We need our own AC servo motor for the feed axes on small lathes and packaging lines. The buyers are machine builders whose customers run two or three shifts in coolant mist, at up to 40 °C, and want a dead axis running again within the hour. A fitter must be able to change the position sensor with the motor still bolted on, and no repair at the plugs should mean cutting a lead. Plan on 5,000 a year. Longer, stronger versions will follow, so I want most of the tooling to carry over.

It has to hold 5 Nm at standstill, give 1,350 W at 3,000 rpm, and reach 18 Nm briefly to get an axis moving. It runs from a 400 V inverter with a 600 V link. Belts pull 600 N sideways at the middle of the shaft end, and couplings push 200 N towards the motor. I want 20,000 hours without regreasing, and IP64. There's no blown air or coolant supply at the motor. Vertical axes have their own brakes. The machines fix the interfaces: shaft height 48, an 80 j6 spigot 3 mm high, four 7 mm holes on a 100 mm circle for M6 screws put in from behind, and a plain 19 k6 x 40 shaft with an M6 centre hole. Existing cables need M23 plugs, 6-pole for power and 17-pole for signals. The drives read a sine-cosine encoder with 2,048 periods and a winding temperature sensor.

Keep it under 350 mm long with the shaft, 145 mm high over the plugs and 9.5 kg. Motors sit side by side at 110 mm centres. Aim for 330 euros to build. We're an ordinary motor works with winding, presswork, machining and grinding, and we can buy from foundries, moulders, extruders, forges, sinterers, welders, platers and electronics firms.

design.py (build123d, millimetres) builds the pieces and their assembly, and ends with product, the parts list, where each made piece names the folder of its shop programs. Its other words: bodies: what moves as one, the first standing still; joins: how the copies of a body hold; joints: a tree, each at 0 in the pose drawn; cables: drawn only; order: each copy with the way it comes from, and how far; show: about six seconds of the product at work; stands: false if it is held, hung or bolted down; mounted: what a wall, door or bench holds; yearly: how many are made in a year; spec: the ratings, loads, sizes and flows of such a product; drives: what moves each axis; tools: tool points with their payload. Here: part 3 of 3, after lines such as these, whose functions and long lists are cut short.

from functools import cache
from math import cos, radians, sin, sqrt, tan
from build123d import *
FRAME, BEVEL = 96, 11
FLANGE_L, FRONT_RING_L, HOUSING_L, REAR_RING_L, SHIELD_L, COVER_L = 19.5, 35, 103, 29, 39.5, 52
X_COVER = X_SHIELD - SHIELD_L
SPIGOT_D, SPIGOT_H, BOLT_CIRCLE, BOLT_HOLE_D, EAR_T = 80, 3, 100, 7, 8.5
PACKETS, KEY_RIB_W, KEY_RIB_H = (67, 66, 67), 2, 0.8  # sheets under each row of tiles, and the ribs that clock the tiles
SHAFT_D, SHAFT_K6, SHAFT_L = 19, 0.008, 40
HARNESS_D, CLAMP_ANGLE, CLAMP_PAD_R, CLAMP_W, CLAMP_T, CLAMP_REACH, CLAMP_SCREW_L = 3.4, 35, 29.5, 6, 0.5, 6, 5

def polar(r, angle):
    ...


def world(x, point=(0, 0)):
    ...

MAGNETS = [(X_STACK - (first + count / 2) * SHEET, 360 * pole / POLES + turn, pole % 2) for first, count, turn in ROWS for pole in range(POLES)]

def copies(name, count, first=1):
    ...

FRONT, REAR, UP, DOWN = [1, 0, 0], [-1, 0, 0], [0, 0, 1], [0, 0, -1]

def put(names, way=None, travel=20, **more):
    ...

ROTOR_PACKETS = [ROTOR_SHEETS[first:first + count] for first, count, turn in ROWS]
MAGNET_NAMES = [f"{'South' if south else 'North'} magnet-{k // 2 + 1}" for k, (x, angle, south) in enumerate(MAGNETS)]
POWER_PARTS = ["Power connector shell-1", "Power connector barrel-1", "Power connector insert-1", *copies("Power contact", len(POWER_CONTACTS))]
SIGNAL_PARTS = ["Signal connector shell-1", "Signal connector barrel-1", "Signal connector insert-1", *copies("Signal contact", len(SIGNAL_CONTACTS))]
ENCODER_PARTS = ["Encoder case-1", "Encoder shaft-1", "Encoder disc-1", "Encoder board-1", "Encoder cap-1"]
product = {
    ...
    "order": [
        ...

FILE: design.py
        *[{"group": f"packet {row + 1}", "steps": [put(packet[0]), *[put(sheet, REAR, 2) for sheet in packet[1:]]]} for row, packet in enumerate(ROTOR_PACKETS)],
        {"group": "drive end", "steps": [
            put("Flange shield-1"),
            put(["Front bearing inner-1", "Front bearing outer-1"], REAR),
            put("Bearing retainer-1", REAR),
            put(copies("Retainer screw", 4), REAR),
            put("Shield O-ring-1", REAR)]},
        {"group": "rotor", "steps": [
            put("Shaft-1"),
            put("Balancing plate-1", REAR, 175),
            *[put(f"@packet {row + 1}", REAR, 170) for row in range(len(PACKETS))],  # hot, each turned on by its ribs
            put("Rear balancing plate-1", REAR, 70),
            *[put(name, [0, *polar(1, angle)], 15) for name, (x, angle, south) in zip(MAGNET_NAMES, MAGNETS)],
            put("Rotor band-1", in_place="wound"),
            # the shaft stands in a tube anvil, on the bare shoulder of its rear journal, until the labyrinth ring is on
            put("@drive end", FRONT, 80),  # a tube through the flange's bore presses on the inner ring
            put("Circlip-1", FRONT, 60),
            put("Shaft sleeve-1", FRONT, 60),
            put("Labyrinth ring-1", FRONT, 60),
            put(["Rear bearing inner-1", "Rear bearing outer-1"], REAR, 30)]},  # by its inner ring, with the shaft's end face on the anvil
        put("@rotor", FRONT, 215),
        put(copies("Flange screw", 4), FRONT, 40),
        {"group": "rear shield", "steps": [
            put("Rear shield-1"),
            put(copies("Dowel", 2, 5), REAR),
            put("Shield O-ring-2", FRONT),
            put(copies("Screw O-ring", 4), FRONT),
            put("Wave washer-1", FRONT, 30)]},
        put("@rear shield", REAR, 45),
        put(copies("Shield screw", 4), REAR, 60),
        put(copies("Port bush", 2), UP),
        put(copies("Connector gasket", 2), UP),
        # each receptacle is wired on the bench, its contacts crimped outside the shell; its plugs and lug go ahead of it through the bush
        put(POWER_PARTS, UP),
        put(SIGNAL_PARTS, UP),
        put(copies("Connector screw", 8), UP, 45),
        put("Earth lug-1", REAR, 35),
        {"group": "earth screw", "steps": [put("Earth screw-1"), put("Earth washer-1", FRONT)]},
        put("@earth screw", REAR, 40),
        put("Phase plug-1", REAR, 10),
        put("Sensor plug-1", REAR, 10),
        {"group": "encoder", "steps": [put(ENCODER_PARTS), put("Encoder mount-1", FRONT), put(copies("Mount screw", 2), FRONT)]},
        put("@encoder", REAR, 30),
        put("Encoder screw-1", REAR, 70),
        *[{"group": f"wing screw {k}", "steps": [put(f"Wing screw-{k}"), put(f"Wing washer-{k}", FRONT)]} for k in (1, 2)],
        *[put(f"@wing screw {k}", REAR, 50) for k in (1, 2)],
        put("Encoder plug-1", REAR),
        put("Harness clamp-1", [0, *polar(1, CLAMP_ANGLE)], 10),
        put("Clamp screw-1", [0, *polar(1, CLAMP_ANGLE)], 10),
        put("Cover gasket-1", REAR, 45),
        put("Encoder cover-1", REAR, 50),
        put(copies("Cover screw", 4), REAR, 65),
        put("Rating plate-1", [0, 1, 0]),
    ],
    "show": [{"move": {"shaft": 720}, "seconds": 1.5}, {"move": {"shaft": 180}, "seconds": 1.5}, {"move": {"shaft": 1620}, "seconds": 3, "steady": True}],
    "stands": False,
    "mounted": ["Flange shield-1"],
    "spec": {
        "grams": 8300,
        "size": [SHAFT_L - X_COVER + COVER_L, FRAME, 128],
        "mates": [["Flange shield-1", f"PCD {BOLT_CIRCLE}"], ["Shaft-1", "M6"]],
        "volts": 400, "watts": 1350, "ip": 64,  # the inverter's supply, and the power at the shaft
        "loads": [{"on": "Shaft-1", "newtons": 600, "way": [0, 0, -1], "at": world(SHAFT_L / 2)},
                  {"on": "Shaft-1", "newtons": 200, "way": REAR, "at": world(SHAFT_L)},
                  {"joint": "shaft", "newton_metres": 18}],
    },
}
